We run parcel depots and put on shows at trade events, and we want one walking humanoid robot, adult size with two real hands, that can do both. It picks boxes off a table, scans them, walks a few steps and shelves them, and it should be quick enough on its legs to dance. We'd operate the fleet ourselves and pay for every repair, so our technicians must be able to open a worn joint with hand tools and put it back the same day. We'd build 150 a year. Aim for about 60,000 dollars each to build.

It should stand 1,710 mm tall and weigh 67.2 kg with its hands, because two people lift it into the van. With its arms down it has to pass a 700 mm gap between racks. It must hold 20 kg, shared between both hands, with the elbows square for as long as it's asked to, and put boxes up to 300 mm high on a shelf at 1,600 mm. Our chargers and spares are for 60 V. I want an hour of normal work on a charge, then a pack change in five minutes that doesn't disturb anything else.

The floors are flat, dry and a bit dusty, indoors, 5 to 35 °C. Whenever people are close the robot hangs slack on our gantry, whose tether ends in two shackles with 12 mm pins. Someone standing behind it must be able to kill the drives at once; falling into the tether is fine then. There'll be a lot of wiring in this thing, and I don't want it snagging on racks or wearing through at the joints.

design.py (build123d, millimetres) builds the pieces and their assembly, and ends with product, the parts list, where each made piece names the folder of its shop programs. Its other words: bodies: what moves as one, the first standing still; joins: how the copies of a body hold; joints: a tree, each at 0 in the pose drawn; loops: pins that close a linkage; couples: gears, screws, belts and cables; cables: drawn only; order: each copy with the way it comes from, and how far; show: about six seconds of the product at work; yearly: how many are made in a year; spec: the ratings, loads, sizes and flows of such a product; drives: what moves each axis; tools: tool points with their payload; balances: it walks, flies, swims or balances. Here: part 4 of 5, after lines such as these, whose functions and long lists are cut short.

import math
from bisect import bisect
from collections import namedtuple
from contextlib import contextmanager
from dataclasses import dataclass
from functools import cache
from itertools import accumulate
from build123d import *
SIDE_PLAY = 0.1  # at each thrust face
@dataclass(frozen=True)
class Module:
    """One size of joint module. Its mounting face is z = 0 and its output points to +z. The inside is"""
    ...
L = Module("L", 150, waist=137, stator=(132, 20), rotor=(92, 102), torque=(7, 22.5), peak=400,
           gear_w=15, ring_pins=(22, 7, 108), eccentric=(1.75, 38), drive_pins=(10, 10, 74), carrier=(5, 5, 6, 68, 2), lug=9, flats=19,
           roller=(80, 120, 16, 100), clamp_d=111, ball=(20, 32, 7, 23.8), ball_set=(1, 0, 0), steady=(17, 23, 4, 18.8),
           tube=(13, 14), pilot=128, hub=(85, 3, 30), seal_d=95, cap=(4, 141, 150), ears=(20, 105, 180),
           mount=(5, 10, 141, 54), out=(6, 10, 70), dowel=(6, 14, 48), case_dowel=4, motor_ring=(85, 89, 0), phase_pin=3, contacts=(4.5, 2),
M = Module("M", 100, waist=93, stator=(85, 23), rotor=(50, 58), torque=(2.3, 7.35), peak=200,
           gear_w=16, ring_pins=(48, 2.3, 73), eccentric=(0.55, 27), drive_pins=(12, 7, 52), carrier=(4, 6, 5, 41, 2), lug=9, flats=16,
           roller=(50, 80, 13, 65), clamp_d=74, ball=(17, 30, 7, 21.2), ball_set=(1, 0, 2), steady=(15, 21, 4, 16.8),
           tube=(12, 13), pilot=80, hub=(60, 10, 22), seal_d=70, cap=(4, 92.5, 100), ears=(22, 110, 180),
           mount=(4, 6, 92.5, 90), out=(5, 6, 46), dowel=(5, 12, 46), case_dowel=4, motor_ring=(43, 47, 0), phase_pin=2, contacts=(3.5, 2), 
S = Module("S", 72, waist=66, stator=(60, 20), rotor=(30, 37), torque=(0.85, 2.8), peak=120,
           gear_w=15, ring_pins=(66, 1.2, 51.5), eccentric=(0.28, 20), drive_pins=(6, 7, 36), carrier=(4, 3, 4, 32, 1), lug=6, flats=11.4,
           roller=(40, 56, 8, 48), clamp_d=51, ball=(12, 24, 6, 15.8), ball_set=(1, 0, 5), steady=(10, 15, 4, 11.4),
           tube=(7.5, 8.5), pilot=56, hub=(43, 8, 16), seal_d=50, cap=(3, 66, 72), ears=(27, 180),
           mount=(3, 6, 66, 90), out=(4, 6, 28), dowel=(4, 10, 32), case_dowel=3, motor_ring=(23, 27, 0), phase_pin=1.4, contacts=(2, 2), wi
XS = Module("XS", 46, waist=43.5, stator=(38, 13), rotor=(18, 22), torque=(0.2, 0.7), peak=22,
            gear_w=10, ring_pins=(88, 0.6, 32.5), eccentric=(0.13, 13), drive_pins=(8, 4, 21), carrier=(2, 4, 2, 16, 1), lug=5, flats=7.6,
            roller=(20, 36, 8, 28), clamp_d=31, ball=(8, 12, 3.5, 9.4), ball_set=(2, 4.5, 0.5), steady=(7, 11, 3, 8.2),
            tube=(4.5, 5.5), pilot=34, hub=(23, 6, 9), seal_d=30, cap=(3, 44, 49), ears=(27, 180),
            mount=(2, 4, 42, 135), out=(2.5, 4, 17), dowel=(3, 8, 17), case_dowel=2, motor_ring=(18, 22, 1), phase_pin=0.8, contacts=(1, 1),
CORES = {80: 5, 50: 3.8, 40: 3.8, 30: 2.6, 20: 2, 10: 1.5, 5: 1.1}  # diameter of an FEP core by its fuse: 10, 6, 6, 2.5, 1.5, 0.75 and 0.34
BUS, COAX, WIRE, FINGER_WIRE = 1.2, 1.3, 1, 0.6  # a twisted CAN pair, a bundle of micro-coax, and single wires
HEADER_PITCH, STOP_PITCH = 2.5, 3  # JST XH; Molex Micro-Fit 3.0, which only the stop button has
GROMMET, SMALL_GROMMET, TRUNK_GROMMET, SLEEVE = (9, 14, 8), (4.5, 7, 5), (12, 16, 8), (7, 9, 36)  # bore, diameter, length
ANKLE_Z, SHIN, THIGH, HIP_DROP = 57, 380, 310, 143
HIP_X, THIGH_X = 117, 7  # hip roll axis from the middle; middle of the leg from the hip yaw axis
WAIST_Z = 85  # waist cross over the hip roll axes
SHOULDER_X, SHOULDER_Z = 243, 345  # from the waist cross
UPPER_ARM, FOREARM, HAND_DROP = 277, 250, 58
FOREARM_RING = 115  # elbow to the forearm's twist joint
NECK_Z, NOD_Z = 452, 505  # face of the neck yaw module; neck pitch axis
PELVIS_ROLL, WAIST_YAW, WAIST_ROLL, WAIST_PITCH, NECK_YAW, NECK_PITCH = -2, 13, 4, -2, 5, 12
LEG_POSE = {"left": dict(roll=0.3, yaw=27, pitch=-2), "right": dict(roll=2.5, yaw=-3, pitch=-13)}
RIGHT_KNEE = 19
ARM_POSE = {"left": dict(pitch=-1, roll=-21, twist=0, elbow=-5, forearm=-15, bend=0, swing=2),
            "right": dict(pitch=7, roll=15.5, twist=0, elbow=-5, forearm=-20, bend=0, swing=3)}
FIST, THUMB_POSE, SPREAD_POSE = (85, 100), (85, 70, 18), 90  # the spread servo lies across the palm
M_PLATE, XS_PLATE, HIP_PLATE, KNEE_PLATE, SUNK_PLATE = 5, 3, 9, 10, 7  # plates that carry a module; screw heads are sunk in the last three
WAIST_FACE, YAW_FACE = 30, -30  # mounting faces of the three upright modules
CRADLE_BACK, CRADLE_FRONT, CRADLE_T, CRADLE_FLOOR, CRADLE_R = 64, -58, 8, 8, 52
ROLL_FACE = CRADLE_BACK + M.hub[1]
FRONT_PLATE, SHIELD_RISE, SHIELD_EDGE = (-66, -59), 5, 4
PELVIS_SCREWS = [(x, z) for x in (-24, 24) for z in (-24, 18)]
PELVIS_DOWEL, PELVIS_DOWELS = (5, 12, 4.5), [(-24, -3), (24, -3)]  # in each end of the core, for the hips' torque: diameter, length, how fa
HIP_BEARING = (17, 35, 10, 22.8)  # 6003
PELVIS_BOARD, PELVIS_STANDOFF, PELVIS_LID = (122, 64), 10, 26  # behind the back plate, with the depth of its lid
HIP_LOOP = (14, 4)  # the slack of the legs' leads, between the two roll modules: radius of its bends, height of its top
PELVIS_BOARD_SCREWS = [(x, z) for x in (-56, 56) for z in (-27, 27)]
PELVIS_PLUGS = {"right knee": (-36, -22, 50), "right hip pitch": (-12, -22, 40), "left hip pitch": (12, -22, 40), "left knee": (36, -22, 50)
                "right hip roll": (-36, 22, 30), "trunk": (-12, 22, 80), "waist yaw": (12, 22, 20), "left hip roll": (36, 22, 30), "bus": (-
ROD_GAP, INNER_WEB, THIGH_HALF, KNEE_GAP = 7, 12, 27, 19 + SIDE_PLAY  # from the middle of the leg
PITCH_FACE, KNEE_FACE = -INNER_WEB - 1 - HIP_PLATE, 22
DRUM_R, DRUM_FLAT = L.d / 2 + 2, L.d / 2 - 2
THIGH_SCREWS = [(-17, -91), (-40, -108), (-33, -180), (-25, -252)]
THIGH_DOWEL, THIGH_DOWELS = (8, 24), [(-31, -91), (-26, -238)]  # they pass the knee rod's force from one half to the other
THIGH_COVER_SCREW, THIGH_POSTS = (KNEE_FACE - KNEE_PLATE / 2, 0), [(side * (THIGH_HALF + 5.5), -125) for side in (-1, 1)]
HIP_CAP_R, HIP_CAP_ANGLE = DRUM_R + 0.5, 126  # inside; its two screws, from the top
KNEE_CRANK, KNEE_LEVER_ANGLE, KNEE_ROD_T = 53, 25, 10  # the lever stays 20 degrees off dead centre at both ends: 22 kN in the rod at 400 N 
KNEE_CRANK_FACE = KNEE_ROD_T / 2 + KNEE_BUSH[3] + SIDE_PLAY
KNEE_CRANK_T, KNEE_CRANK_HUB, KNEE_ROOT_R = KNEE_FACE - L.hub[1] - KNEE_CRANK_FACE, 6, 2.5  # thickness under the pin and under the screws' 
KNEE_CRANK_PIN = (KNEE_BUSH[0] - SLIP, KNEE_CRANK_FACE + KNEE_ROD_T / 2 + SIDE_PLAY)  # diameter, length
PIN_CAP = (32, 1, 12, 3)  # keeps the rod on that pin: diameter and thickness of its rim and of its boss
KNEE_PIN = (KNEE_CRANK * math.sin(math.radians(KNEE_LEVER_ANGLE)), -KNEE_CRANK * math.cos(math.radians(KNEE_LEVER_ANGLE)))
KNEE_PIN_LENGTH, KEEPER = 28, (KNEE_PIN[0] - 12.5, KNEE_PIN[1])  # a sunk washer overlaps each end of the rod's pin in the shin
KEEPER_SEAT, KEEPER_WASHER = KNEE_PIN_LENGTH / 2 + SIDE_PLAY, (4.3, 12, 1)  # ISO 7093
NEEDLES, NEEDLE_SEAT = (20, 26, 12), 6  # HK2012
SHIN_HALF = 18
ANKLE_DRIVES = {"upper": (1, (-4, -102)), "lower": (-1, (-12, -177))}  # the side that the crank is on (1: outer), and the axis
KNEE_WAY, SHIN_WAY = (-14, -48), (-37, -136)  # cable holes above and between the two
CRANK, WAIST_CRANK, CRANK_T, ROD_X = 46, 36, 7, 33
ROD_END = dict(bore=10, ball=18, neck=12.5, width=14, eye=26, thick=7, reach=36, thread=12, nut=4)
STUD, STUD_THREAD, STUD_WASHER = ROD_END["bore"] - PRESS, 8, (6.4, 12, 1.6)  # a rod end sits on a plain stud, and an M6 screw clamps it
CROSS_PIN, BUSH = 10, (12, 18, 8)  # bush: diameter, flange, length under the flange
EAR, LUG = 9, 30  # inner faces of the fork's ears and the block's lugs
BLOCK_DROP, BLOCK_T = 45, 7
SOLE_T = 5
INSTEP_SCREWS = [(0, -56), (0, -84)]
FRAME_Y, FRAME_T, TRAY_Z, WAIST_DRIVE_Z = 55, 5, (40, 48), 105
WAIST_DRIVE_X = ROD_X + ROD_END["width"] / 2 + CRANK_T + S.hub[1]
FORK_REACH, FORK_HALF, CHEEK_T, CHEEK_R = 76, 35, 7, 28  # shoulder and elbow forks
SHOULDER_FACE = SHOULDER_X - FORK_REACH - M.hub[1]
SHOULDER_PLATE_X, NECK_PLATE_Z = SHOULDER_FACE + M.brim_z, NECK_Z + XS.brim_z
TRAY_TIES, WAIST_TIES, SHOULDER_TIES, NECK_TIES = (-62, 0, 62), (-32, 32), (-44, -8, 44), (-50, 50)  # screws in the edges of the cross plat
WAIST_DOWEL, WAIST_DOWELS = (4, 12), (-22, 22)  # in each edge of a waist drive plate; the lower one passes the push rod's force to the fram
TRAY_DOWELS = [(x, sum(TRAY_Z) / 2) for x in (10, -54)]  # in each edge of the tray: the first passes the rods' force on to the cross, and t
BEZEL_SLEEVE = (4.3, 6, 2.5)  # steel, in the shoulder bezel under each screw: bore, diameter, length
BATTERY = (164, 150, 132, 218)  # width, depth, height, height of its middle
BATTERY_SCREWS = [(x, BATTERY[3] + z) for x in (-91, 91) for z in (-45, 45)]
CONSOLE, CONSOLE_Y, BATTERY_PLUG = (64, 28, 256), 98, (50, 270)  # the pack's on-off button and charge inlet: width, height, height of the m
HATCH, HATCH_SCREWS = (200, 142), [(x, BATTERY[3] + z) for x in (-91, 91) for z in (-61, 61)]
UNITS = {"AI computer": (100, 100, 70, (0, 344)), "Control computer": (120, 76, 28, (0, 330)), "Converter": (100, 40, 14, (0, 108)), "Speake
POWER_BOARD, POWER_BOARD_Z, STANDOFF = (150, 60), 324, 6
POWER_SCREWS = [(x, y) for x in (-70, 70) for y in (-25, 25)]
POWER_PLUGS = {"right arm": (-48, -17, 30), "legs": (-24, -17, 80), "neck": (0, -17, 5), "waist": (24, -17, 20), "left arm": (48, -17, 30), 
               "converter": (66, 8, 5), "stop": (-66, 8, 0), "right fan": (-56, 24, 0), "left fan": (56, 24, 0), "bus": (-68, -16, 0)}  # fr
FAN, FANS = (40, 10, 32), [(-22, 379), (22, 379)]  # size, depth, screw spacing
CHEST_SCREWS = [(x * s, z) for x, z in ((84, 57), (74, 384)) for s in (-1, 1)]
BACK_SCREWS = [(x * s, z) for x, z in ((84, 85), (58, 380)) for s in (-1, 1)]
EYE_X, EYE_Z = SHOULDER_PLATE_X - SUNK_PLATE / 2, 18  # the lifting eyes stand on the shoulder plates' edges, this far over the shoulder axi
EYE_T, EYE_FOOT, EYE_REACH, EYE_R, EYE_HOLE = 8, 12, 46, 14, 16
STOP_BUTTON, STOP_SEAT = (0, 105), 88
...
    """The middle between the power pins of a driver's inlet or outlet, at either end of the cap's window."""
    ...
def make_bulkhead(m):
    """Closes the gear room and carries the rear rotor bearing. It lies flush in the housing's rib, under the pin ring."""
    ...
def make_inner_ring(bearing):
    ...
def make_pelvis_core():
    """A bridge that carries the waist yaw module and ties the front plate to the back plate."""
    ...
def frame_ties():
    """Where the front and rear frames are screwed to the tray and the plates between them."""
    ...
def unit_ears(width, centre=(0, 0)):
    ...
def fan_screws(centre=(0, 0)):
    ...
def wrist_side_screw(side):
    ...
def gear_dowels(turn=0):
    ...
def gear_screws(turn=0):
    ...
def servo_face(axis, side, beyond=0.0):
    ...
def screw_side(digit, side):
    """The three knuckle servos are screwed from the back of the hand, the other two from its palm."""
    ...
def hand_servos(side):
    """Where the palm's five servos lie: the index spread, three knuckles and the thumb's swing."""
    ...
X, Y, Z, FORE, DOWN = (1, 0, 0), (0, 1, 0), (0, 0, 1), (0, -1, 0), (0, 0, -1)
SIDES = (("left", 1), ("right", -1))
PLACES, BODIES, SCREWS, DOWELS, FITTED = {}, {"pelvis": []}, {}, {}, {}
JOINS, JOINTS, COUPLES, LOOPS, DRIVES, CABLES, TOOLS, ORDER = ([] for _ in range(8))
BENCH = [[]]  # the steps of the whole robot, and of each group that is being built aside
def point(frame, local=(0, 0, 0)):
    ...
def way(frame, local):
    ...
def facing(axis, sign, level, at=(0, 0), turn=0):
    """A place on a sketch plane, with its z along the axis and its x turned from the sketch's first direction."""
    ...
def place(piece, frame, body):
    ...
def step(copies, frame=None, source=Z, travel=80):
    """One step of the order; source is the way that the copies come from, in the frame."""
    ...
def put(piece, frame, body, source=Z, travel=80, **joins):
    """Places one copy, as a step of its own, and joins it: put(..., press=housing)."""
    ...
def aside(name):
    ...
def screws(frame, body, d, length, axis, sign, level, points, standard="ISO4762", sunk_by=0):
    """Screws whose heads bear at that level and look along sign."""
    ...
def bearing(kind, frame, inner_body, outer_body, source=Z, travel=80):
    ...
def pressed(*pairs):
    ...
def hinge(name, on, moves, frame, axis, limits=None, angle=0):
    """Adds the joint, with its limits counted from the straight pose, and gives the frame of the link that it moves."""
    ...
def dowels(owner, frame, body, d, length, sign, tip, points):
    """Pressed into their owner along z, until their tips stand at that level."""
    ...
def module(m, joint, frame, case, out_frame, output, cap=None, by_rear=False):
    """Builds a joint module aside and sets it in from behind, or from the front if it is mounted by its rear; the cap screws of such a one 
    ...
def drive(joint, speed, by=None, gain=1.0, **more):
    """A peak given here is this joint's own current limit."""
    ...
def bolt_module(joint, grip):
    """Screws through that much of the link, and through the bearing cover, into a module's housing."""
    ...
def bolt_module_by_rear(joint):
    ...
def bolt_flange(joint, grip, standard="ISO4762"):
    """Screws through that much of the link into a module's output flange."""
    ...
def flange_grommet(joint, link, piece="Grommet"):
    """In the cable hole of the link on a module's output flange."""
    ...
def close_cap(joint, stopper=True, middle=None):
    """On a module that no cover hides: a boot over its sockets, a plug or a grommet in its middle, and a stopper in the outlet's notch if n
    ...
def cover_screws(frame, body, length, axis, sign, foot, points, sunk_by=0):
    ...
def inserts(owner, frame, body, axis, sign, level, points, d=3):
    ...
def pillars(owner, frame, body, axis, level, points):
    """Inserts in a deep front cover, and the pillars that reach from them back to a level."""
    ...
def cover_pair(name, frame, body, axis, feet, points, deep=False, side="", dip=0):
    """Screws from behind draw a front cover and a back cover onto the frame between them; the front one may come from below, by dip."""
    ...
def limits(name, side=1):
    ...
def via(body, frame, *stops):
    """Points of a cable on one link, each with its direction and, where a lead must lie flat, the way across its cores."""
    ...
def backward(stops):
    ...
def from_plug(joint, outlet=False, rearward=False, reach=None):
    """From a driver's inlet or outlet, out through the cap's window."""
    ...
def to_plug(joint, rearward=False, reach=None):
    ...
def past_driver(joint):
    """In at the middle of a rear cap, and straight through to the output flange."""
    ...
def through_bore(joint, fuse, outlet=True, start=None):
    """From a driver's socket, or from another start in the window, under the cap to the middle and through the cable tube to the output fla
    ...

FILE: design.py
def cable(d, *runs, finish="black rubber"):
    CABLES.append({"d": d, "finish": finish, "through": [[s.body, [round(v, 3) for v in s.at], [round(v, 5) for v in s.heading]] for run in runs for s in run]})


def bundle(strands, *runs):
    """Strands (diameter, finish, offset across, offset square to that) laid along one way. Plugs aren't drawn"""
    stops, frames = [stop for run in runs for stop in run], []
    across, heading = Plane((0, 0, 0), z_dir=stops[0].heading).x_dir, stops[0].heading
    for stop in stops:
        across -= (heading + stop.heading) * (across.dot(stop.heading) / max(1 + heading.dot(stop.heading), 1e-3))
        if stop.across is not None:
            across = stop.across * math.copysign(1, stop.across.dot(across))
        heading = stop.heading
        frames.append((across, heading.cross(across)))
    for d, finish, u, v in strands:
        cable(d, [stop._replace(at=stop.at + a * u + b * v) for stop, (a, b) in zip(stops, frames)], finish=finish)


def power_cores(core):
    return [(core, "black rubber", side * core / 2, 0) for side in (-1, 1)]


def bus_in_nook(core, d=BUS):
    return d, "dark grey rubber", 0, math.sqrt(d * (d + 2 * core)) / 2


def lead(fuse, *runs):
    """Two power cores of the size for that fuse, with the CAN pair in the nook between them."""
    bundle([*power_cores(CORES[fuse]), bus_in_nook(CORES[fuse])], *runs)


def pair(across, stops, pitch=HEADER_PITCH):
    """A red wire from pin 1, and a black one beside it from pin 2."""
    for pin, finish in enumerate(("red rubber", "black rubber")):
        cable(WIRE, [stop._replace(at=stop.at + Vector(across) * (pin * pitch)) for stop in stops], finish=finish)


def ribbon(across, stops):
    """The four cores from one finger servo to the next: 24 V, ground, and the RS-485 pair."""
    for pin, colour in enumerate(("red", "black", "yellow", "white")):
        cable(FINGER_WIRE, [stop._replace(at=stop.at + Vector(across) * ((pin - 1.5) * FINGER_WIRE)) for stop in stops], finish=f"{colour} rubber")


def pelvis_socket(pelvis, name):
    """From a side-entry socket of the pelvis board, out through the nearer notch of its lid."""
    x, z, _ = PELVIS_PLUGS[name]
    y, out = ROLL_FACE + PELVIS_STANDOFF + Module.board_t + 3, math.copysign(1, z)
    return via("pelvis", pelvis, ((x, y, z), (0, 0, out), X), ((x, y + 1, out * (PELVIS_BOARD[1] / 2 + 4)), (0, 0, out), X))


def power_socket(torso, name, heading=Y):
    """On the power board's outer face, or on its inner one if the lead leaves forward."""
    x, z, _ = POWER_PLUGS[name]
    return via("torso", torso, ((x, FRAME_Y + FRAME_T + STANDOFF + Module.board_t * (heading == Y), POWER_BOARD_Z + z), heading, X))


# ---------------------------------------------------------------- the cross and rods of ankles and waist
def bushes(owner, frame, body, axis, inner):
    for side in (-1, 1):
        put("Bush", frame * facing(axis, side, side * inner), body, (0, 0, -1), BUSH[2] + 2, press=owner)


def cross_in_block(frame, body):
    cross = put("Cross", frame, body)
    for side in (-1, 1):
        put("Cross pin short", frame * facing("y", side, side * (LUG + BUSH[2] - 24)), body, press=cross)
    return cross


def crank_angle(link, centre, throw, x, block):
    """The turn of a crank at which its rod, of the straight pose's length, reaches the ball on the pivot block."""
    tx, ty, tz = (link.inverse() * block * Pos(x, CRANK, 0)).position
    dy, dz = ty - centre[0], tz - centre[1]
    rod, reach = ((link * Pos(0, *centre)).position - block.position).length ** 2 - (tx - x) ** 2, math.hypot(dy, dz)
    return math.degrees(math.atan2(dz, dy) + math.acos((reach**2 + throw**2 - rod) / (2 * reach * throw)))


def crank_drive(name, link, body, block, side, face, sign, centre, piece="Crank", throw=CRANK):
    """A module in the link, with its crank."""
    angle = crank_angle(link, centre, throw, side * ROD_X, block)
    crank = hinge(f"{name} crank", body, f"{name} crank", link * Pos(face, *centre), X, None, angle) * facing("x", sign, 0)
    module(S, f"{name} crank", link * facing("x", sign, face, centre, 180), body, crank, f"{name} crank")
    bolt_module(f"{name} crank", SUNK_PLATE - S.mount[0])
    put(piece, crank * Pos(0, 0, S.hub[1]), f"{name} crank")
    bolt_flange(f"{name} crank", CRANK_T - 4)


def push_rod(name, piece, link, block, block_body, side, throw=CRANK):
    """The rod from that crank to the pivot block, clamped on the crank's stud."""
    e, rod = ROD_END, f"{name} rod"
    top = FITTED[f"{name} crank"].out_frame * Pos(throw, 0, S.hub[1] + CRANK_T + e["width"] / 2)
    bottom = block * facing("x", side, side * ROD_X, (CRANK, 0))
    run = bottom.position - top.position
    frame = Plane(top.position, x_dir=run.cross(Vector(*way(link, X))).cross(run), z_dir=run).location
    with aside(rod) as group:
        put(piece, frame, rod)
        for end, ball, body in ((frame, top, f"{name} crank"), (frame * Pos(0, 0, run.length) * Rot(180, 0, 0), bottom, block_body)):
            put("Lock nut", end * Pos(0, 0, e["reach"]), rod, (0, 0, -1), 30)
            step([place("Rod end", end, rod), place("Rod end ball", ball, body)], end, (0, 0, -1), 30)
    JOINTS.append({"name": rod, "type": "ball", "on": f"{name} crank", "moves": rod, "at": point(top), "axis": way(top, Z),
                   "range": {"tilt": [-20, 20], "lean": [-20, 20], "turn": [-70, 70]}})
    LOOPS.append({"between": [rod, block_body], "at": point(bottom), "axis": way(bottom, Z), "type": "ball"})
    step([group], top, Z, 30)
    clamp_ball(top, f"{name} crank")


def clamp_ball(ball, body):
    put("Stud washer", ball * Pos(0, 0, ROD_END["width"] / 2), body, travel=10)
    screws(ball, body, 6, 8, "z", 1, ROD_END["width"] / 2 + STUD_WASHER[2], [(0, 0)], "ISO7380")


def rod_shaft(block, body):
    put("Rod shaft", block * facing("x", 1, 0, (CRANK, 0)), body, travel=90)
    for side in (-1, 1):
        clamp_ball(block * facing("x", side, side * ROD_X, (CRANK, 0)), body)


# ---------------------------------------------------------------- pelvis and legs
def shin_frame(pelvis, side, pose, knee):
    hip = pelvis * Pos(side * HIP_X, 0, 0) * Rot(0, pose["roll"], 0) * Rot(0, 0, pose["yaw"])
    return hip * Pos(side * THIGH_X, 0, -HIP_DROP) * Rot(pose["pitch"], 0, 0) * Pos(0, 0, -THIGH) * Rot(knee, 0, 0)

def stance():
    """The pelvis's place and both knee angles, with both soles on the floor."""
    tilt = Rot(0, PELVIS_ROLL, 0)
    ankle = lambda name, side, knee: (shin_frame(tilt, side, LEG_POSE[name], knee) * Pos(0, 0, -SHIN)).position.Z
    floor, low, high = ankle("right", -1, RIGHT_KNEE), -LEG_POSE["left"]["pitch"], 60
    while high - low > 1e-6:
        low, high = ((low + high) / 2, high) if ankle("left", 1, (low + high) / 2) < floor else (low, (low + high) / 2)
    return Pos(0, 0, ANKLE_Z - floor) * tilt, {"left": low, "right": RIGHT_KNEE}


def fit_hip(name, s, pelvis):
    """Roll module, cradle and yaw module."""
    pose, roll, yaw, body = LEG_POSE[name], f"{name} hip roll", f"{name} hip yaw", f"{name} hip cradle"
    cradle = hinge(roll, "pelvis", body, pelvis * Pos(s * HIP_X, 0, 0), Y, limits("hip roll", s), pose["roll"])
    bracket = hinge(yaw, body, f"{name} hip", cradle, Z, limits("hip yaw", s), pose["yaw"])
    module(M, roll, pelvis * facing("y", -1, ROLL_FACE, (s * HIP_X, 0), 90), "pelvis", cradle * facing("y", -1, ROLL_FACE), body)
    bolt_module(roll, M_PLATE)
    close_cap(roll, stopper=False)
    piece = put("Hip cradle", cradle, body, (0, -1, 0), 150)
    bolt_flange(roll, CRADLE_T)
    module(M, yaw, cradle * facing("z", -1, YAW_FACE, turn=90), body, bracket * facing("z", -1, YAW_FACE), f"{name} hip")
    bolt_module(yaw, CRADLE_FLOOR - M.mount[0])
    close_cap(yaw)
    drive(roll, 640)
    drive(yaw, 640)
    return piece, bracket


def fit_shin(name, s, shin):
    """Shin, ankle and foot, built aside."""
    body, cross_body, foot_body = f"{name} shin", f"{name} ankle cross", f"{name} foot"
    up = way(shin.inverse(), Z)
    cross = hinge(f"{name} ankle pitch", body, cross_body, shin * Pos(0, 0, -SHIN), X, limits("ankle pitch"), math.degrees(math.atan2(-up[1], up[2])))
    foot = hinge(f"{name} ankle roll", cross_body, foot_body, cross, Y, limits("ankle roll"), math.degrees(math.asin(up[0])))
    with aside(foot_body) as foot_group:
        plate = put("Foot plate", foot * Pos(0, 0, SOLE_T - ANKLE_Z), foot_body)
        block = put("Pivot block", foot, foot_body)
        screws(foot, foot_body, 5, 12, "z", 1, BLOCK_T - BLOCK_DROP, flange_holes(M, turn=90))
        with aside(f"{name} instep") as instep:
            inserts(put("Instep cover", foot * Pos(0, 0, -BLOCK_DROP - 1), foot_body), foot, foot_body, "z", -1, -BLOCK_DROP, INSTEP_SCREWS)
        step([instep], foot)
        screws(foot, foot_body, 3, 8, "z", -1, SOLE_T - ANKLE_Z + 3.5, INSTEP_SCREWS)
        put("Sole", foot * Pos(0, 0, -ANKLE_Z), foot_body, (0, 0, -1), glue=plate)
        bushes(block, foot, foot_body, "y", LUG)
        cross_piece = cross_in_block(cross, cross_body)
    with aside(body) as group:
        frame = put(f"Shin {name}", shin, body)
        for side in (-1, 1):
            put("Needle bearing", shin * facing("x", side, side * NEEDLE_SEAT), body, press=frame)
        for at in (KNEE_WAY, SHIN_WAY):
            put("Cable sleeve", shin * facing("x", 1, -SHIN_HALF, at), body, travel=40, glue=frame)
        bushes(frame, shin * Pos(0, 0, -SHIN), body, "x", EAR)
        for which, (side, centre) in ANKLE_DRIVES.items():
            crank_drive(f"{name} {which} ankle", shin, body, foot, s * side, s * side * (SHIN_HALF - SUNK_PLATE), s * side, centre)
            close_cap(f"{name} {which} ankle crank", stopper=which == "lower")
        step([foot_group], shin, (0, 0, -1))
        put("Cross pin long", cross * facing("x", 1, -SHIN_HALF), cross_body, press=cross_piece)
        for which, (side, _) in ANKLE_DRIVES.items():
            push_rod(f"{name} {which} ankle", f"Ankle rod {which}", shin, foot, foot_body, s * side)
        rod_shaft(foot, foot_body)
    # both motors work on both axes, in step for pitch and opposed for roll; each is listed with one
    drive(f"{name} ankle pitch", 460, f"{name} upper ankle crank", 2, peak=150, **{"with": f"{name} ankle roll"})
    drive(f"{name} ankle roll", 500, f"{name} lower ankle crank", 2 * ROD_X / CRANK, peak=100, **{"with": f"{name} ankle pitch"})
    return group, frame


def fit_leg(name, s, hip, knee_angle):
    body, pitch, knee, inward, outward = f"{name} thigh", f"{name} hip pitch", f"{name} knee", (-s, 0, 0), (s, 0, 0)
    crank_body, rod_body, shin_body, axis = f"{knee} crank", f"{knee} rod", f"{name} shin", hip * Pos(s * THIGH_X, 0, -HIP_DROP)
    thigh = hinge(pitch, f"{name} hip", body, axis, X, limits("hip pitch"), LEG_POSE[name]["pitch"])
    shin = hinge(knee, body, shin_body, thigh * Pos(0, 0, -THIGH), X, limits("knee"), knee_angle)
    crank = hinge(crank_body, body, crank_body, thigh, X, None, knee_angle)
    rod = hinge(rod_body, crank_body, rod_body, crank * Pos(0, *KNEE_PIN), X, None, -knee_angle)
    LOOPS.append({"between": [rod_body, shin_body], "at": point(shin, (0, *KNEE_PIN)), "axis": way(shin, X)})

    put("Hip bracket", hip * Rot(0, 0, 90 - 90 * s), f"{name} hip", (0, 0, -1))
    bolt_flange(f"{name} hip yaw", CRADLE_T, "ISO7380")
    with aside(f"{name} hip drum") as drum:
        module(L, pitch, axis * facing("x", s, s * PITCH_FACE, turn=90), f"{name} hip", thigh * facing("x", s, s * PITCH_FACE), body)
        put("Hip cap", FITTED[pitch].frame, f"{name} hip", (0, 0, -1))
    BENCH[-1].append({"put": [drum], "path": [way(hip, (-s * 12, 0, 0)), way(hip, (0, 0, -200))]})
    bolt_module(pitch, HIP_PLATE - L.mount[0])
    for side in (-1, 1):
        cover_screws(FITTED[pitch].frame * Rot(0, 0, side * HIP_CAP_ANGLE), f"{name} hip", 8, "x", 1, HIP_CAP_R, [(0, HIP_PLATE / 2)])
    inner = put(f"Inner thigh {name}", thigh, body, outward)
    put("Grommet", thigh * facing("x", s, -s * (ROD_GAP + GROMMET[2] + 0.5)), body, glue=inner)
    bolt_flange(pitch, HIP_PLATE - L.hub[1])
    dowels(inner, thigh * facing("x", 1, 0), body, *THIGH_DOWEL, s, s * THIGH_DOWEL[1] / 2, THIGH_DOWELS)

    shin_group, shin_piece = fit_shin(name, s, shin)
    with aside(rod_body) as rod_group:
        link = put("Knee rod", rod, rod_body)
        put("Knee bush", rod * facing("x", s, 0), rod_body, travel=20, press=link)
        eye = bearing("Rod bearing", rod * facing("x", 1, 0, (0, -THIGH)), shin_body, rod_body)
    with aside(f"{name} lower leg") as lower_leg:
        step([shin_group])
        step([rod_group], thigh, Y, 100)
        pin = put("Knee pin", shin * facing("x", 1, -KNEE_PIN_LENGTH / 2, KNEE_PIN), shin_body, press=shin_piece)
        for side in (-1, 1):
            put("Keeper washer", shin * facing("x", side, side * KEEPER_SEAT, KEEPER), shin_body, travel=30)
            screws(shin, shin_body, 4, 8, "x", side, side * (KEEPER_SEAT + KEEPER_WASHER[2]), [KEEPER], "ISO7380")
    put("Knee axle", thigh * facing("x", s, 0, (0, -THIGH)), body)
    screws(thigh, body, 8, 20, "x", -s, -s * THIGH_HALF, [(0, -THIGH)], "ISO7380")
    put("Thrust washer", thigh * facing("x", s, -s * KNEE_GAP, (0, -THIGH)), body)
    with aside(f"{name} outer thigh") as outer:
        put(f"Outer thigh {name}", thigh, body)
        module(L, crank_body, thigh * facing("x", -s, s * KNEE_FACE, turn=-90), body, crank * facing("x", -s, s * KNEE_FACE, turn=KNEE_LEVER_ANGLE - 90), crank_body)
        bolt_module(crank_body, KNEE_PLATE - L.mount[0])
        put("Knee crank", FITTED[crank_body].out_frame * Pos(0, 0, L.hub[1]), crank_body)
        bolt_flange(crank_body, KNEE_CRANK_HUB)
        put("Thrust washer", thigh * facing("x", -s, s * KNEE_GAP, (0, -THIGH)), body)
        step([lower_leg], thigh, inward, 120)
        pin_end = crank * facing("x", -s, s * (KNEE_CRANK_FACE - KNEE_CRANK_PIN[1]), KNEE_PIN)
        put("Pin cap", pin_end, crank_body, travel=20)
        screws(pin_end, crank_body, 4, 8, "z", 1, -PIN_CAP[3] / 2, [(0, 0)], "ISO7380")
    step([outer], thigh, outward, 120)
    screws(thigh, body, 5, 30, "x", s, s * (THIGH_HALF - 7), THIGH_SCREWS)
    screws(thigh, body, 8, 20, "x", s, s * THIGH_HALF, [(0, -THIGH)], "ISO7380")
    pressed((eye[1], link), (eye[0], pin))

    cover_pair("Thigh", thigh, body, "y", (1, 1), THIGH_POSTS, deep=True, side=f" {name}", dip=40)
    for side in (-1, 1):
        cover_screws(thigh, body, 8, "y", side, side * DRUM_FLAT, [(s * THIGH_COVER_SCREW[0], THIGH_COVER_SCREW[1])])
    drive(pitch, 1440, peak=300)
    drive(knee, 1440, crank_body)
    return thigh, shin


def wire_leg(name, s, pelvis, hip, thigh, shin):
    """The leads of hip pitch and knee hang under the pelvis, with a loop behind it that pays out for full yaw and abduction at once; that of hip yaw arches over it."""
    roll, yaw, pitch, knee, upper, lower = (f"{name} {joint}" for joint in ("hip roll", "hip yaw", "hip pitch", "knee crank", "upper ankle crank", "lower ankle crank"))
    inward, outward = (-s, 0, 0), (s, 0, 0)
    on_pelvis, on_shin = (lambda *stops: via("pelvis", pelvis, *stops)), (lambda *stops: via(f"{name} shin", shin, *stops))
    lead(30, pelvis_socket(pelvis, roll), on_pelvis(((s * 42, 106, 48), (s * 0.4, 1, 0)), ((s * 70, 136, 48), (s, 0.3, 0.3)), ((s * 100, 138, 64), outward)), to_plug(roll))
    lead(20, from_plug(roll, True), on_pelvis(((s * 108, 112, 72), (-s * 0.5, -1, 0)), ((s * 74, 70, 68), FORE), ((s * 96, 50, 70), outward)),
         via(f"{name} hip cradle", FITTED[yaw].frame, ((M.d / 2 + 8, socket_place(M, False)[1], M.lead_z - 8), Z, Y)), to_plug(yaw))

    def slung(plug, lane, low, y):
        start, cap_x, (bend, top) = ROLL_FACE + PELVIS_STANDOFF + Module.board_t + 4, s * (THIGH_X + PITCH_FACE + L.lead_z), HIP_LOOP
        x, edge = PELVIS_PLUGS[plug][0] + s * 5, -PELVIS_BOARD[1] / 2 - 4
        loop = on_pelvis(((x - s * 3, start + bend, edge - bend), (s * 0.2, 1, 0)), ((x, start + 2 * bend, edge), Z, X), ((x, start + 2 * bend, top - bend), Z, X),
                         ((x, start + 3 * bend, top), Y, X), ((x, start + 4 * bend, top - bend), DOWN, X), ((x, start + 4 * bend, low + bend), DOWN, X),
                         ((x, start + 3 * bend, low), FORE, X), ((lane, 70, low), FORE, X), ((lane, 42, -54), FORE, X))
        return pelvis_socket(pelvis, plug) + loop + via(f"{name} hip", hip, ((cap_x - s * 11, y + 11, -48), (s, -1, 0)), ((cap_x, y, HIP_CAP_R + 2 - HIP_DROP), DOWN, Y))

    lead(40, slung(pitch, s * 19 - 6, -57, -s * socket_place(L, False)[1]), to_plug(pitch))
    lead(50, slung(f"{name} knee", s * 19 + 6, -63, s), via(f"{name} hip", FITTED[pitch].frame, ((L.d / 2, -1, L.lead_z), (-1, 0, 0), Y)),
         through_bore(pitch, 50, start=(L.phase_r - 6, -1)), backward(through_bore(knee, 50, False)))
    lead(20, from_plug(knee, True), via(f"{name} thigh", thigh, ((s * 48, -8, -150), (-s * 0.25, 0, -1)), ((s * 37, -10, 25 - THIGH), DOWN)),
         on_shin(((s * 34, -14, -30), DOWN), ((s * SHIN_HALF, *KNEE_WAY), inward), ((-s * SHIN_HALF, *KNEE_WAY), inward), ((-s * 40, -50, -84), (0, -0.3, -1))), to_plug(upper))
    lead(10, from_plug(upper, True), on_shin(((-s * 38, -50, -118), DOWN), ((-s * SHIN_HALF, *SHIN_WAY), outward), ((s * SHIN_HALF, *SHIN_WAY), outward), ((s * 38, -58, -160), DOWN)),
         to_plug(lower))


def fit_pelvis():
    pelvis, knees = stance()
    waist = hinge("waist yaw", "pelvis", "waist", pelvis, Z, limits("waist yaw"), WAIST_YAW)
    core = put("Pelvis core", pelvis, "pelvis")
    for side, face in ((1, FRONT_PLATE[1]), (-1, ROLL_FACE - M_PLATE)):
        dowels(core, pelvis * facing("y", -1, face), "pelvis", *PELVIS_DOWEL[:2], side, side * PELVIS_DOWEL[2], PELVIS_DOWELS)
    module(M, "waist yaw", pelvis * facing("z", 1, WAIST_FACE, turn=90), "pelvis", waist * facing("z", 1, WAIST_FACE, turn=90), "waist")
    bolt_module("waist yaw", M_PLATE)
    close_cap("waist yaw", middle="Cap grommet")
    drive("waist yaw", 640)
    put("Pelvis back plate", pelvis, "pelvis", Y)
    screws(pelvis, "pelvis", 6, 14, "y", 1, ROLL_FACE, PELVIS_SCREWS)
    hips = {name: fit_hip(name, s, pelvis) for name, s in SIDES}
    with aside("pelvis front") as front:
        plate = put("Pelvis front plate", pelvis, "pelvis")
        for name, s in SIDES:
            rings = bearing("Hip bearing", pelvis * facing("y", 1, FRONT_PLATE[1] - HIP_BEARING[2], (s * HIP_X, 0)), f"{name} hip cradle", "pelvis")
            pressed((rings[0], hips[name][0]), (rings[1], plate))
    step([front], pelvis, (0, -1, 0))
    screws(pelvis, "pelvis", 6, 10, "y", -1, FRONT_PLATE[0] + 4, PELVIS_SCREWS)
    board_y = ROLL_FACE + PELVIS_STANDOFF
    step([place("Pelvis spacer", pelvis * facing("y", 1, ROLL_FACE, p), "pelvis") for p in PELVIS_BOARD_SCREWS], pelvis, Y)
    put("Pelvis board", pelvis * facing("y", 1, board_y), "pelvis")
    put("Pelvis lid", pelvis * Pos(0, ROLL_FACE, 0), "pelvis", Y)
    cover_screws(pelvis, "pelvis", 20, "y", 1, board_y + Module.board_t, PELVIS_BOARD_SCREWS, 12)
    for name, s in SIDES:
        wire_leg(name, s, pelvis, hips[name][1], *fit_leg(name, s, hips[name][1], knees[name]))
    return pelvis, waist * Pos(0, 0, WAIST_Z)


# ---------------------------------------------------------------- torso
def fit_torso(waist):
    body, front, rear, fore = "torso", -FRAME_Y - FRAME_T, FRAME_Y + FRAME_T, (0, -1, 0)
    cross = hinge("waist roll", "waist", "waist cross", waist, Y, limits("waist roll"), WAIST_ROLL)
    torso = hinge("waist pitch", "waist cross", body, cross, X, limits("waist pitch"), WAIST_PITCH)
    neck = hinge("neck yaw", body, "neck", torso * Pos(0, 0, NOD_Z), Z, limits("neck yaw"), NECK_YAW)
    shoulders = {name: hinge(f"{name} shoulder pitch", body, f"{name} shoulder", torso * Pos(s * SHOULDER_X, 0, SHOULDER_Z), X, limits("shoulder pitch"), ARM_POSE[name]["pitch"])
                 for name, s in SIDES}
    block = put("Waist block", waist, "waist")
    bolt_flange("waist yaw", BLOCK_T)
    flange_grommet("waist yaw", block, "Trunk grommet")
    bushes(block, waist, "waist", "y", LUG)
    cross_piece = cross_in_block(cross, "waist cross")
    with aside("waist tray") as tray:
        floor = put("Waist tray", torso, body)
        bushes(floor, torso, body, "x", EAR)
        for side in (-1, 1):
            dowels(floor, torso * facing("y", -1, 0), body, *WAIST_DOWEL, side, side * rear, TRAY_DOWELS)
        put("Inertial unit", torso * Pos(*IMU_AT, TRAY_Z[1]), body)
        screws(torso, body, 3, 8, "z", 1, TRAY_Z[1] + UNIT_EAR, unit_ears(24, IMU_AT))
        put("Belly pan", torso, body, (0, 0, -1))
        cover_screws(torso, body, 8, "z", -1, TRAY_Z[0], BELLY_SCREWS, 20)
    step([tray], torso)
    put("Cross pin long", cross * facing("x", 1, -SHIN_HALF), "waist cross", press=cross_piece)
    put("Front frame", torso * Pos(0, front, 0), body, fore)
    screws(torso, body, 4, 12, "y", -1, front, frame_ties()[: len(TRAY_TIES)])

    for name, s in SIDES:
        with aside(f"{name} waist drive") as group:
            frame = torso * facing("x", -s, s * WAIST_DRIVE_X, (0, WAIST_DRIVE_Z), 90)
            plate = put("Waist drive plate", frame, body)
            for side in (-1, 1):
                dowels(plate, frame * facing("y", -1, 0), body, *WAIST_DOWEL, side, side * rear, [(x, SUNK_PLATE / 2) for x in WAIST_DOWELS])
            crank_drive(f"{name} waist", torso, body, waist, s, s * WAIST_DRIVE_X, -s, (0, WAIST_DRIVE_Z), "Waist crank", WAIST_CRANK)
            push_rod(f"{name} waist", "Waist rod", torso, waist, "waist", s, WAIST_CRANK)
        step([group], torso, Y, 150)
        joint, frame = f"{name} shoulder pitch", torso * facing("x", s, s * SHOULDER_FACE, (0, SHOULDER_Z), -90)
        with aside(f"{name} shoulder drive") as group:
            put("Shoulder plate", frame * Pos(0, 0, M.brim_z) * Rot(0, 0, 180), body)
            module(M, joint, frame, body, shoulders[name] * facing("x", s, s * (SHOULDER_FACE - SHOULDER_X)), f"{name} shoulder", by_rear=True)
            bolt_module_by_rear(joint)
            screws(frame, body, 4, 12, "z", 1, 0, mount_holes(M)[1::2], "ISO7380")
            put("Shoulder bezel", frame, body)
            step([place("Bezel sleeve", frame * Pos(*p), body) for p in mount_holes(M)[::2]], frame, Z, 15)
            screws(frame, body, 4, 12, "z", 1, BEZEL_SLEEVE[2], mount_holes(M)[::2], "ISO7380")
        step([group], torso, Y, 150)
    rod_shaft(waist, "waist")
    with aside("neck drive") as group:
        plate = put("Neck plate", torso * Pos(0, 0, NECK_PLATE_Z), body)
        put("Small grommet", torso * facing("z", -1, NECK_PLATE_Z - 3.5), body, travel=9, glue=plate)
        module(XS, "neck yaw", torso * facing("z", 1, NECK_Z, turn=180), body, neck * Pos(0, 0, NECK_Z - NOD_Z), "neck", by_rear=True)
        bolt_module_by_rear("neck yaw")
    step([group], torso, Y, 150)
    screws(torso, body, 4, 12, "y", -1, front, frame_ties()[len(TRAY_TIES) :])
    # as at the ankles, both motors work on both axes
    drive("waist pitch", 360, "left waist crank", 2 * CRANK / WAIST_CRANK, peak=200, **{"with": "waist roll"})
    drive("waist roll", 500, "right waist crank", 2 * ROD_X / WAIST_CRANK, peak=200, **{"with": "waist pitch"})

    for piece, (width, _, _, at) in UNITS.items():
        sign, face = (1, -FRAME_Y) if piece == "AI computer" else (-1, front)
        put(piece, torso * facing("y", sign, face, at), body, travel=150)
        screws(torso, body, 3, 8, "y", sign, face + UNIT_EAR * sign, unit_ears(width, at))
    with aside("rear frame") as group:
        put("Rear frame", torso * Pos(0, FRAME_Y, 0), body)
        for at in FANS:
            put("Fan", torso * facing("y", 1, rear, at, 90), body)
            screws(torso, body, 3, 14, "y", 1, rear + FAN[1], fan_screws(at), "ISO7380")
        board_holes = [(x, POWER_BOARD_Z + z) for x, z in POWER_SCREWS]
        step([place("Board spacer", torso * facing("y", 1, rear, p), body) for p in board_holes], torso, Y)
        put("Power board", torso * facing("y", 1, rear + STANDOFF, (0, POWER_BOARD_Z)), body)
        screws(torso, body, 3, 12, "y", 1, rear + STANDOFF + Module.board_t, board_holes)
    step([group], torso, Y)
    screws(torso, body, 4, 12, "y", 1, rear, frame_ties()[: -2 * len(SHOULDER_TIES)])
    step([place("Lifting eye", torso * Pos(s * EYE_X, rear, SHOULDER_Z), body) for _, s in SIDES], torso, Y)
    screws(torso, body, 4, 25, "y", 1, rear + EYE_FOOT, frame_ties()[-2 * len(SHOULDER_TIES) :])

    with aside("chest") as group:
        chest = put("Chest cover", torso, body)
        inserts(chest, torso, body, "y", 1, front, CHEST_SCREWS)
        for name, s in SIDES:
            put(f"Flank panel {name}", torso, body, (-0.2 * s, 1, 0), 130, glue=chest)
    step([group], torso, fore, 200)
    screws(torso, body, 3, 10, "y", 1, -FRAME_Y, CHEST_SCREWS)
    with aside("back") as group:
        put("Back cover", torso, body)
        put("Stop button", torso * facing("y", 1, STOP_SEAT, STOP_BUTTON), body)
        put("Stop button nut", torso * facing("y", -1, STOP_SEAT - POST_FLOOR, STOP_BUTTON), body, travel=100)
    step([group], torso, Y, 200)
    cover_screws(torso, body, 8, "y", 1, rear, BACK_SCREWS)
    put("Battery", torso, body, Y, 200)
    screws(torso, body, 4, 8, "y", 1, rear + 3, BATTERY_SCREWS)
    put("Battery hatch", torso, body, Y)
    cover_screws(torso, body, 8, "y", 1, rear, HATCH_SCREWS)
    return torso, neck, shoulders


def fit_head(neck):
    body = "head"
    head = hinge("neck pitch", "neck", body, neck, X, limits("neck pitch"), NECK_PITCH)
    plate, top = head * Pos(0, 0, SENSOR_Z), SENSOR_Z + SENSOR_T
    yoke = put("Neck yoke", neck, "neck")
    flange_grommet("neck yaw", yoke)
    bolt_flange("neck yaw", 5)
    with aside("head") as group:
        put("Nod bracket", head, body)
        module(XS, "neck pitch", head * facing("x", 1, NOD_FACE), body, neck * facing("x", 1, NOD_FACE), "neck")
        bolt_module("neck pitch", XS_PLATE)
        put("Head frame", head, body)
        screws(head, body, 3, 16, "z", 1, HEAD_SEAT + HEAD_BAR, HEAD_SCREWS)
        with aside("sensors") as sensors:
            put("Sensor plate", plate, body)
            put("Lidar", plate, body, (0, 0, -1))
            put("Stereo camera", plate, body, (0, 0, -1))
            screws(head, body, 3, 8, "z", 1, top, LIDAR_SCREWS + CAMERA_SCREWS)
            put("Microphone array", head * Pos(0, MICROPHONE_Y, top), body)
            screws(head, body, 3, 8, "z", 1, top + MICROPHONE_EAR, unit_ears(44, (0, MICROPHONE_Y)))
        step([sensors], head)
        screws(head, body, 4, 10, "z", 1, top, SENSOR_SCREWS)
    step([group], neck, (-1, 0, 0), 200)
    bolt_flange("neck pitch", 5)
    flange_grommet("neck pitch", yoke)
    with aside("visor") as group:
        mask = put("Visor", head, body)
        pillars(mask, head, body, "y", -HEAD_FRAME_T / 2, HEAD_POSTS)
        put("Camera window", head, body, Y, 200, glue=mask)
        put("Jaw band", head, body, (0, -1, 0), 150, glue=mask)
    step([group], head, (0, -1, 0), 220)
    put("Helmet back", head, body, Y, 200)
    cover_screws(head, body, 16, "y", 1, HEAD_FRAME_T / 2, HEAD_POSTS)
    drive("neck yaw", 340)
    drive("neck pitch", 340)
    return head


# ---------------------------------------------------------------- arms and hands
def servo_screw(frame, body, axis, side):
    put("Low head screw M2x5", frame * facing(axis, side, servo_face(axis, side, SERVO_WALL), SERVO_SCREW), body, travel=25)


def knuckle_ribbon(frame, on, link, body, angle):
    """From a servo's outlet to the next one's inlet, in a loop that is long enough for both ends of the joint's travel."""
    out, side, back = (0, *polar(1, -90 - SERVO_OUTLET)), math.copysign(1, angle - SERVO_OUTLET), SERVO[2] - PHALANX
    loop = ((0, side * RIBBON_LOOP, back + 3.5), DOWN), ((0, side * 3.5, back + 1), (0, -side, 0)), ((0, 0, back - 2), DOWN), ((0, 0, back - SERVO_SOCKET[1]), DOWN)
    ribbon(way(link, X), via(on, frame, (Vector(out) * SERVO_HEAD[1] / 2, out)) + via(body, link, *loop))


def fit_digit(name, frame, on, links):
    """One finger or thumb; links are (joint, range, angle, piece, the next servo's place on it, the side of that servo's screw)."""
    side = None
    for joint, span, angle, piece, onward, next_side in links:
        joint = f"{name} {joint}"
        link = hinge(joint, on, joint, frame, (-1, 0, 0), limits(span), angle)
        servo = place("Finger servo", frame, on), place("Finger servo hub", link, joint)
        step(servo, frame, (0, 0, -1), 40)
        if side:
            servo_screw(frame, on, "y", side)
        DRIVES.append({"joint": joint, "by": list(servo), "rated": 0.6, "peak": 1.5, "speed": 300, "brake": False})
        if piece != "Fingertip":
            knuckle_ribbon(frame, on, link, joint, angle)
        holder = put(piece, link, joint, (0, 0, -1), 30)
        pressed((put("Finger key", link, joint, X, FINGER_KEY[1] + 2, press=servo[1]), holder))
        frame, on, side = link * onward, joint, next_side

def fit_hand(name, s, frame):
    body, seats = f"{name} hand", hand_servos(s)
    palm = put(f"Palm {name}", frame, body)
    inserts(palm, frame, body, "z", 1, 0, circle_of(HAND_FLANGE[0], HAND_FLANGE[1], 45), 5)
    inserts(palm, frame, body, "y", 1, PALM_BACK, HAND_SCREWS)
    put("Hand controller", frame * Pos(s * HAND_BOARD[0], HAND_BOARD[1], HAND_BOARD[2]), body, Y, glue=palm)
    base = lambda turn: ("Finger base link", Pos(0, 0, -PHALANX) * Rot(0, 0, 90 * turn), -turn)
    long = ("Finger link", Pos(0, 0, -PHALANX), -1)
    for digit in (*reversed(FINGERS), "thumb"):
        span, (knuckle, middle) = ("thumb", THUMB_POSE[1:]) if digit == "thumb" else ("finger", FIST)
        first = {"thumb": [("swing", "thumb", THUMB_POSE[0], *base(-s))], "index": [("spread", "spread", SPREAD_POSE, *base(s))]}.get(digit, [])
        with aside(f"{name} {digit}") as group:
            fit_digit(f"{name} {digit}", frame * seats[digit], body, [*first, ("root", span, knuckle, *long), ("tip", span, middle, "Fingertip", Pos(), None)])
        step([group], frame * seats[digit], (0, 0, -1), 120)
        servo_screw(frame * seats[digit], body, *screw_side(digit, s))
    put(f"Hand back {name}", frame, body, Y)
    cover_screws(frame, body, 8, "y", 1, PALM_BACK, HAND_SCREWS)
    (x, _, z), (w, h, _) = HAND_BOARD, HAND_BOARD_SIZE
    top, bottom, edge, gallery, inward = z + h / 2, z - h / 2, x + w / 2, KNUCKLE_Z + SERVO[2] + 2, (-s, 0, 0)
    ways = {"little": [((s * (edge - w + 2), 0, bottom), Z)], "ring": [((s * FINGERS["ring"], 0, bottom), Z)], "index": [((s * edge, 0, KNUCKLE_Z + PHALANX), inward)],
            "middle": [((s * (FINGERS["middle"] - 4), 0, gallery), inward), ((s * (edge + 1), 0, gallery), inward), ((s * (edge - 3), 0, bottom), Z)],
            "thumb": [((s * edge, *THUMB_AT[1:]), inward), ((s * (edge - 3), THUMB_AT[1], top), DOWN)]}
    for digit, stops in ways.items():
        ribbon(way(frame, Y), via(body, frame * seats[digit], ((0, 0, SERVO[2] - SERVO_SOCKET[1]), Z)) + via(body, frame, *stops))
    TOOLS.append({"on": palm, "at": point(frame, (0, -25, -60)), "payload_kg": 10})


def fit_fork(kind, frame, body, before, joint, limb):
    """The fork on the module before it, then the limb in it, the second cheek and the covers."""
    flange_grommet(before, put(f"{kind} fork", frame, body, (0, 0, -1)))
    bolt_flange(before, CHEEK_T)
    step([limb], frame, (-1, 0, 0), 120)
    bolt_flange(joint, CHEEK_T - 4)
    with aside(f"{body} cheek") as group:
        cheek = put("Fork cheek", frame, body)
        dowels(cheek, frame * facing("x", 1, -FORK_HALF), body, *CHEEK_DOWEL, 1, CHEEK_DOWEL[1] - CHEEK_T, CHEEK_DOWELS)
        rings = bearing("Fork bearing", frame * facing("x", 1, -FORK_HALF - FORK_BEARING[2]), FITTED[joint].case, body)
    pressed((rings[1], cheek), (rings[0], f"Trunnion cap-{len(PLACES['Trunnion cap'])}"))
    step([group], frame, (-1, 0, 0))
    screws(frame, body, 4, 10, "x", -1, 4 - FORK_HALF - CHEEK_T, CHEEK_SCREWS)
    for side, half in ((frame, "left"), (frame * Rot(0, 0, 180), "right")):
        cover = put("Shoulder cover" if kind == "Shoulder" else f"Elbow cover {half}", side, body, X, 60)
        screws(side, body, 3, 8, "x", 1, INSET_SEAT, POD_SCREWS, "ISO7380")
        put(f"{kind} inset", side, body, X, 20, glue=cover)  # on peelable tape, so that the screws can be reached
    groove = FORK_HALF + CHEEK_T - 2
    fuse = 20 if kind == "Shoulder" else 10
    lead(fuse, through_bore(before, fuse), via(body, frame, ((0, 0, 65), DOWN), ((11, 0, 54), X, Y), ((31, 0, 53), X, Y), ((groove, 0, 44), DOWN, Y), ((groove, 0, 8), DOWN, Y)),
         backward(through_bore(joint, fuse, False)))


def fit_wrist(name, s, wrist):
    pose, body, cross_body, hand_body, bend, swing = ARM_POSE[name], f"{name} wrist", f"{name} wrist cross", f"{name} hand", f"{name} wrist bend", f"{name} wrist swing"
    cross = hinge(bend, body, cross_body, wrist, X, limits("wrist bend"), pose["bend"])
    hand = hinge(swing, cross_body, hand_body, cross, Y, limits("wrist swing"), pose["swing"])
    wheel = hinge(f"{bend} gear", body, f"{bend} gear", wrist * Pos(BEND_FACE, 0, BEND_DRIVE_Z), X) * facing("x", 1, 0)
    idle = hinge(f"{bend} idler", body, f"{bend} idler", wrist * Pos(GEAR_X, 0, IDLER_Z), X) * facing("x", 1, 0, turn=90)
    frame = put("Wrist frame", wrist, body, (0, 0, -1))
    bolt_flange(f"{name} forearm twist", 5)
    flange_grommet(f"{name} forearm twist", frame)
    module(XS, f"{bend} gear", wheel, body, wheel, f"{bend} gear")
    bolt_module(f"{bend} gear", XS_PLATE)
    near = bearing("Wrist gear bearing", wrist * facing("x", 1, WRIST_HALF), cross_body, body, (0, 0, -1))
    with aside(cross_body) as group:
        cup = put("Wrist cross", cross, cross_body)
        put("Small grommet", cross * facing("x", -1, -WRIST_HALF), cross_body, travel=9, glue=cup)
        dowels(cup, on_journal := cross * facing("x", 1, GEAR_X, turn=90), cross_body, *GEAR_DOWEL, 1, GEAR_W - 0.5, gear_dowels())
        module(XS, swing, cross * facing("y", -1, SWING_FACE, turn=SWING_TURN), cross_body, hand * facing("y", -1, SWING_FACE), hand_body)
        bolt_module(swing, XS_PLATE)
        close_cap(swing, stopper=False)
    step([group], wrist, (-1, 0, 0))
    with aside(f"{body} cheek") as group:
        cheek = put("Wrist cheek", wrist, body)
        far = bearing("Wrist bearing", wrist * facing("x", -1, -WRIST_HALF), cross_body, body, (0, 0, -1))
    step([group], wrist, (-1, 0, 0), 30)
    screws(wrist, body, 3, 8, "x", -1, -WRIST_HALF - 3, WRIST_SCREWS)
    pressed((near[0], cup), (far[0], cup), (near[1], frame), (far[1], cheek))
    driven = put("Wrist gear", on_journal, cross_body, travel=30)
    screws(on_journal, cross_body, 3, 12, "z", 1, GEAR_W, gear_screws())
    with aside(f"{bend} idler") as group:
        idler = put("Idler gear", idle, f"{bend} idler")
        put("Idler bush", idle, f"{bend} idler", (0, 0, -1), 20, press=idler)
    step([group], wrist, X, 30)
    stub = wrist * facing("x", 1, GEAR_X + GEAR_W + SIDE_PLAY, (0, IDLER_Z))
    put("Keeper washer", stub, body, travel=30)
    screws(stub, body, 4, 8, "z", 1, KEEPER_WASHER[2], [(0, 0)], "ISO7380")
    driver = put("Drive gear", wheel * Pos(0, 0, XS.hub[1]) * Rot(0, 0, 90), f"{bend} gear", travel=30)
    bolt_flange(f"{bend} gear", 5)
    COUPLES[:0] = [{"follows": f"{bend} idler", "drive": bend, "ratio": -1, "between": [idler, driven]},
                   {"follows": f"{bend} gear", "drive": f"{bend} idler", "ratio": -1, "between": [driver, idler]}]
    cover_pair("Wrist cover", wrist, body, "y", (-WRIST_BRIDGE, WRIST_BRIDGE), WRIST_POSTS)
    screws(wrist, body, 3, 12, "x", -1, WRIST_SIDE_SEAT, [wrist_side_screw(side) for side in (-1, 1)], "ISO7380")
    with aside(hand_body) as group:
        fit_hand(name, s, hand * Pos(0, 0, -HAND_DROP))
        bracket = put("Hand bracket", hand, hand_body)
        flange_grommet(swing, bracket)
        put("Small grommet", hand * facing("y", -1, SWING_FACE - XS.hub[1], HAND_WAY), hand_body, travel=9, glue=bracket)
        screws(hand, hand_body, 5, 12, "z", 1, HAND_FLANGE_T - HAND_DROP, circle_of(HAND_FLANGE[0], HAND_FLANGE[1], 45), "ISO7380")
    step([group], hand, (0, -1, 0), 100)
    bolt_flange(swing, 5)
    drive(bend, 460, f"{bend} gear")
    drive(swing, 460)

    lead(10, through_bore(f"{name} forearm twist", 10), via(body, wrist, ((0, 0, WRIST_TOP - 8), DOWN), ((-13, 28.5, 88), DOWN)), to_plug(f"{bend} gear"))
    lead(10, from_plug(f"{bend} gear", True), via(body, wrist, ((-20, 28.5, 70), (-1, 0, -0.3)), ((-35.5, 14, 62), (0, -1, -0.5)), ((-35.5, 0, 46), DOWN, Y), ((-36, 0, 6), DOWN, Y)),
         via(cross_body, cross, ((-29, 0, 0), X, Y), ((-23.6, 3.6, 4.2), (0.1, 0.65, 0.75)), ((-24.2, 16, 12), Y, (0.4, 0, 0.9)), ((-24.2, 19.5, 12), Y, (0.4, 0, 0.9))), to_plug(swing, reach=XS.d / 2 - 2))
    face = SWING_FACE - XS.hub[1] - STRAP_T
    lead(10, through_bore(swing, 10), via(hand_body, hand, ((0, face + 2, 0), FORE, X), ((0, face - 2.5, -6), DOWN, X), ((0, face - 2.5, HAND_WAY[1] + 6), DOWN, X),
                                          ((0, face + 2, HAND_WAY[1]), Y, X), ((0, -9, -43), Y), ((0, 0, -54), DOWN), ((0, 0, -HAND_DROP - 13), DOWN),
                                          ((-s * 8, 0, HAND_BOARD[2] + HAND_BOARD_SIZE[1] / 2 - HAND_DROP), DOWN)))


def fit_arm(name, s, shoulder):
    pose, upper_body, fore_body = ARM_POSE[name], f"{name} upper arm", f"{name} forearm"
    roll, twist, elbow_joint, forearm_twist = f"{name} shoulder roll", f"{name} arm twist", f"{name} elbow", f"{name} forearm twist"
    arm = hinge(roll, f"{name} shoulder", upper_body, shoulder, Y, limits("shoulder roll", s), pose["roll"])
    elbow = hinge(twist, upper_body, f"{name} elbow fork", arm * Pos(0, 0, -UPPER_ARM), Z, limits("arm twist"), s * pose["twist"])
    forearm = hinge(elbow_joint, f"{name} elbow fork", fore_body, elbow, X, limits("elbow"), pose["elbow"])
    wrist = hinge(forearm_twist, fore_body, f"{name} wrist", forearm * Pos(0, 0, -FOREARM), Z, limits("forearm twist"), s * pose["forearm"])
    shoulder_fork, upper = shoulder * facing("x", -s, 0), arm * Rot(0, 0, 90)

    with aside(upper_body) as limb:
        put("Upper arm frame", upper, upper_body)
        module(S, twist, upper * facing("z", -1, TWIST_FACE, turn=180), upper_body, elbow * facing("z", -1, TWIST_FACE + UPPER_ARM), f"{name} elbow fork", by_rear=True)
        bolt_module_by_rear(twist)
        module(S, roll, upper * facing("x", 1, FORK_FACE, turn=-90), upper_body, shoulder_fork * facing("x", 1, FORK_FACE, turn=FORK_TURN), f"{name} shoulder", "Trunnion cap")
        bolt_module(roll, SUNK_PLATE - S.mount[0])
        cover_pair("Upper arm cover", upper, upper_body, "x", SPINE, ARM_POSTS, deep=True)
    fit_fork("Shoulder", shoulder_fork, f"{name} shoulder", f"{name} shoulder pitch", roll, limb)

    with aside(fore_body) as limb:
        put("Forearm frame", forearm, fore_body)
        module(XS, forearm_twist, forearm * facing("z", -1, -FOREARM_RING, turn=180), fore_body, wrist * facing("z", -1, FOREARM - FOREARM_RING), f"{name} wrist", by_rear=True)
        bolt_module_by_rear(forearm_twist)
        module(S, elbow_joint, forearm * facing("x", 1, FORK_FACE, turn=-90), fore_body, elbow * facing("x", 1, FORK_FACE, turn=FORK_TURN), f"{name} elbow fork", "Trunnion cap")
        bolt_module(elbow_joint, SUNK_PLATE - S.mount[0])
        cover_pair("Forearm cover", forearm, fore_body, "y", (-FOREARM_SPINE, FOREARM_SPINE), FOREARM_POSTS)
    fit_fork("Elbow", elbow, f"{name} elbow fork", twist, elbow_joint, limb)
    fit_wrist(name, s, wrist)
    for joint, speed, peak in ((f"{name} shoulder pitch", 640, 120), (roll, 460, 120), (twist, 460, 60), (elbow_joint, 460, 70), (forearm_twist, 460, XS.peak)):
        drive(joint, speed, peak=peak)
    lead(10, from_plug(roll, True), via(upper_body, upper, ((-26, 9, -66), DOWN), ((-26, 9, -106), DOWN)), to_plug(twist, True))
    lead(10, from_plug(elbow_joint, True), to_plug(forearm_twist, True))


def unit_edge(unit, side):
    """The height of a torso unit's top or bottom."""
    return UNITS[unit][3][1] + side * UNITS[unit][1] / 2


def wire_torso(pelvis, waist, torso):
    """Every lead but the pack's own passes beside the battery, so that its way out is free."""
    on, socket, left = (lambda *stops: via("torso", torso, *stops)), (lambda *which: power_socket(torso, *which)), (-1, 0, 0)
    before, ports = -BATTERY[1] / 2 - 6, unit_edge("Control computer", -1)
    bundle(power_cores(6), socket("battery"), on(((38, 87, 320), (0.4, 0, -1)), ((BATTERY_PLUG[0], BATTERY[1] / 2 + 6, BATTERY_PLUG[1]), DOWN, X)))
    down_waist = (via("waist", waist, ((-34, -14, 8), DOWN), ((-17, -5, -19), (1, 0.4, -0.5), Y), ((0, 0, -36), DOWN, Y))
                  + via("pelvis", pelvis, ((0, 0, WAIST_FACE - M.length), DOWN, X), ((0, 22, -58), Y, X), ((0, 88, -58), Y, X), ((-4, 110, -30), Z, X), ((-10, 118, 36), Z, X)))
    bundle(power_cores(CORES[80]), socket("legs"), on(((-44, 86, 300), left), ((-92, 81, 299), (-1, -0.3, 0)), ((-116, 50, 268), (0, -0.5, -1)), ((-114, 52, 180), DOWN),
                                                      ((-90, 69, 138), (1, 0.1, -0.2), Z), ((-50, 69, 134), X, Z), ((-12, 48, 132), (0.3, -1, -0.3)), ((-4, 12, 96), (0, -0.6, -1)), ((-38, -16, 48), DOWN)),
           down_waist, via("pelvis", pelvis, ((-11, 104, 51), FORE, X)), backward(pelvis_socket(pelvis, "trunk")))
    bundle([bus_in_nook(CORES[80], 2 * BUS)], on(((-30, before, ports), DOWN), ((-68, before, 150), DOWN), ((-75, -58, 84), (0, 1, -1)), ((-58, -36, 59), (1, 1, -0.3)), ((-44, -24, 46), DOWN)), down_waist,
           via("pelvis", pelvis, ((-26, 106, 52), (-1, -1, 0)), ((-42, 92, 36), DOWN), ((PELVIS_PLUGS["bus"][0], ROLL_FACE + PELVIS_STANDOFF + Module.board_t, PELVIS_PLUGS["bus"][1]), FORE, X)))
    lead(20, pelvis_socket(pelvis, "waist yaw"), via("pelvis", pelvis, ((12, 98, 44), Y), ((12, 106, 36), DOWN), ((8, 106, -24), DOWN), ((2, 90, -44), FORE, X), ((-4, 68, -40), FORE, X)),
         to_plug("waist yaw"))
    lead(20, socket("waist"), on(((38, 78, 296), X), ((92, 78, 293), X), ((114, 50, 268), (0, -1, -1)), ((114, 10, 215), (0, -1, -1)), ((110, -48, 122), DOWN)), to_plug("left waist crank"))
    lead(10, from_plug("left waist crank", True), on(((100, -47, 84), DOWN), ((76, -49, 58), left), ((-76, -49, 58), left), ((-100, -47, 84), Z)), to_plug("right waist crank"))
    for name, s in SIDES:
        lead(30, socket(f"{name} arm", FORE), on(((s * 60, 26, 307), (s * 0.2, -1, 0))), to_plug(f"{name} shoulder pitch", True))
        pair(way(torso, X), socket(f"{name} fan") + on(((s * 50, 84, 350), (-s, 0, 0)), ((s * 34, 69, FANS[1][1] - FAN[0] / 2), (0, -0.6, 1))))
    pair(way(torso, X), socket("stop") + on(((-78, 80, 326), left), ((-100, 76, 316), (-1, -0.5, -0.6)), ((-124, 40, 262), DOWN), ((-119, 40, 170), DOWN), ((-90, 66, 124), (1, 0.2, -0.2)),
                                           ((-46, 65, 120), (1, -0.2, 0)), ((-12, 54, 108), X), ((0, STOP_SEAT - 24, STOP_BUTTON[1]), Y)), STOP_PITCH)
    cable(2.5 * BUS, on(((-60, -74, 310), left), ((-108, -60, 286), (-0.3, 1, -0.3)), ((-108, 50, 286), Y), ((-96, 78, 312), (1, 0.3, 0.2)), ((-78, 80, 310), X)), backward(socket("bus")))
    cable(3, socket("converter"), on(((92, 82, 312), (1, 0, -1)), ((124, 20, 236), (0, -1, -0.8)), ((100, -70, 150), (-1, 0, -1)), ((50, -67, 120), left)))
    cable(3, on(((20, -68, unit_edge("Converter", 1)), Z), ((20, before, 154), Z), ((20, before, ports), Z)))
    cable(3, on(((30, -72, unit_edge("Control computer", 1)), Z), ((30, -FRAME_Y, 383), Y)))
    pair(way(torso, X), on(((-15, before, ports), DOWN), ((-15, before, 92), DOWN), ((-15, -74, 76), Y)))
    cable(1.6, on(((-40, before, ports), DOWN), ((-62, before, 150), DOWN), ((-72, -58, 84), (0, 1, -1)), ((-52, -41, 56), X), ((-12, IMU_AT[1] - 8, 56), X)))


def wire_head(torso, neck, head):
    """Each sensor has its own bundle from the AI computer, which passes through both neck modules without touching their drivers."""
    on_torso, on_head, left = (lambda *stops: via("torso", torso, *stops)), (lambda *stops: via("head", head, *stops)), (-1, 0, 0)
    round_yoke = via("neck", neck, ((0, 0, -40), Z), ((9, -9, -33), (1, -1, 0.3)), ((28, -17, -14), (1, 0, 1)), ((42, -7, -2), Y), ((34, 0, 0), left))
    lead(5, power_socket(torso, "neck", FORE), on_torso(((-12, 32, 350), Z), ((-16, 12, 397), FORE)), to_plug("neck yaw", True))
    lead(5, through_bore("neck yaw", 5), round_yoke, backward(through_bore("neck pitch", 5, False)))
    shared = (on_torso(((0, 15, 384), Y), ((0, 22, 390), Z), ((0, 15, 396.5), FORE), ((0, 4.5, 396.5), FORE), ((0, 0, 401), Z)) + past_driver("neck yaw") + round_yoke + backward(past_driver("neck pitch"))
              + on_head(((-38, 8, 12), (-0.5, 0.2, 1)), ((-56, 9, 38), (-0.6, 0, 1)), ((-74, 8, 72), (-0.3, 0, 1)), ((-84, 8, 114), Z), ((-68, 8, 130), X)))
    lidar = on_head(((-32.5, LIDAR_Y + 14, 140), X))
    camera = on_head(((-44, LIDAR_Y, 142), FORE), ((-38, CAMERA_Y + 12.5, 147), FORE))
    microphones = on_head(((-48, -4, SENSOR_Z), Z), ((-30, 4, SENSOR_Z + 11), (1, 0.5, 0)), ((-10, MICROPHONE_Y - 15, SENSOR_Z + 7), Y))
    for at, end in zip(circle_of(3, 1.2 * COAX), (lidar, camera, microphones)):
        bundle([(COAX, "black rubber", *at)], shared, end)


def fit_robot():
    pelvis, waist = fit_pelvis()
    torso, neck, shoulders = fit_torso(waist)
    for name, s in SIDES:
        fit_arm(name, s, shoulders[name])
    wire_torso(pelvis, waist, torso)
    wire_head(torso, neck, fit_head(neck))


def copies(piece, shape):
    return [frame * shape for frame in PLACES[piece]]


fit_robot()

if __name__ == "__main__":
    assembly = Compound(children=[
        *copies("Pelvis core", make_pelvis_core()),  # Pelvis core
        *copies("Bulkhead M", make_bulkhead(M)),  # Bulkhead M
        *copies("Rotor bearing M inner ring", make_inner_ring(M.ball)),  # Rotor bearing M inner ring
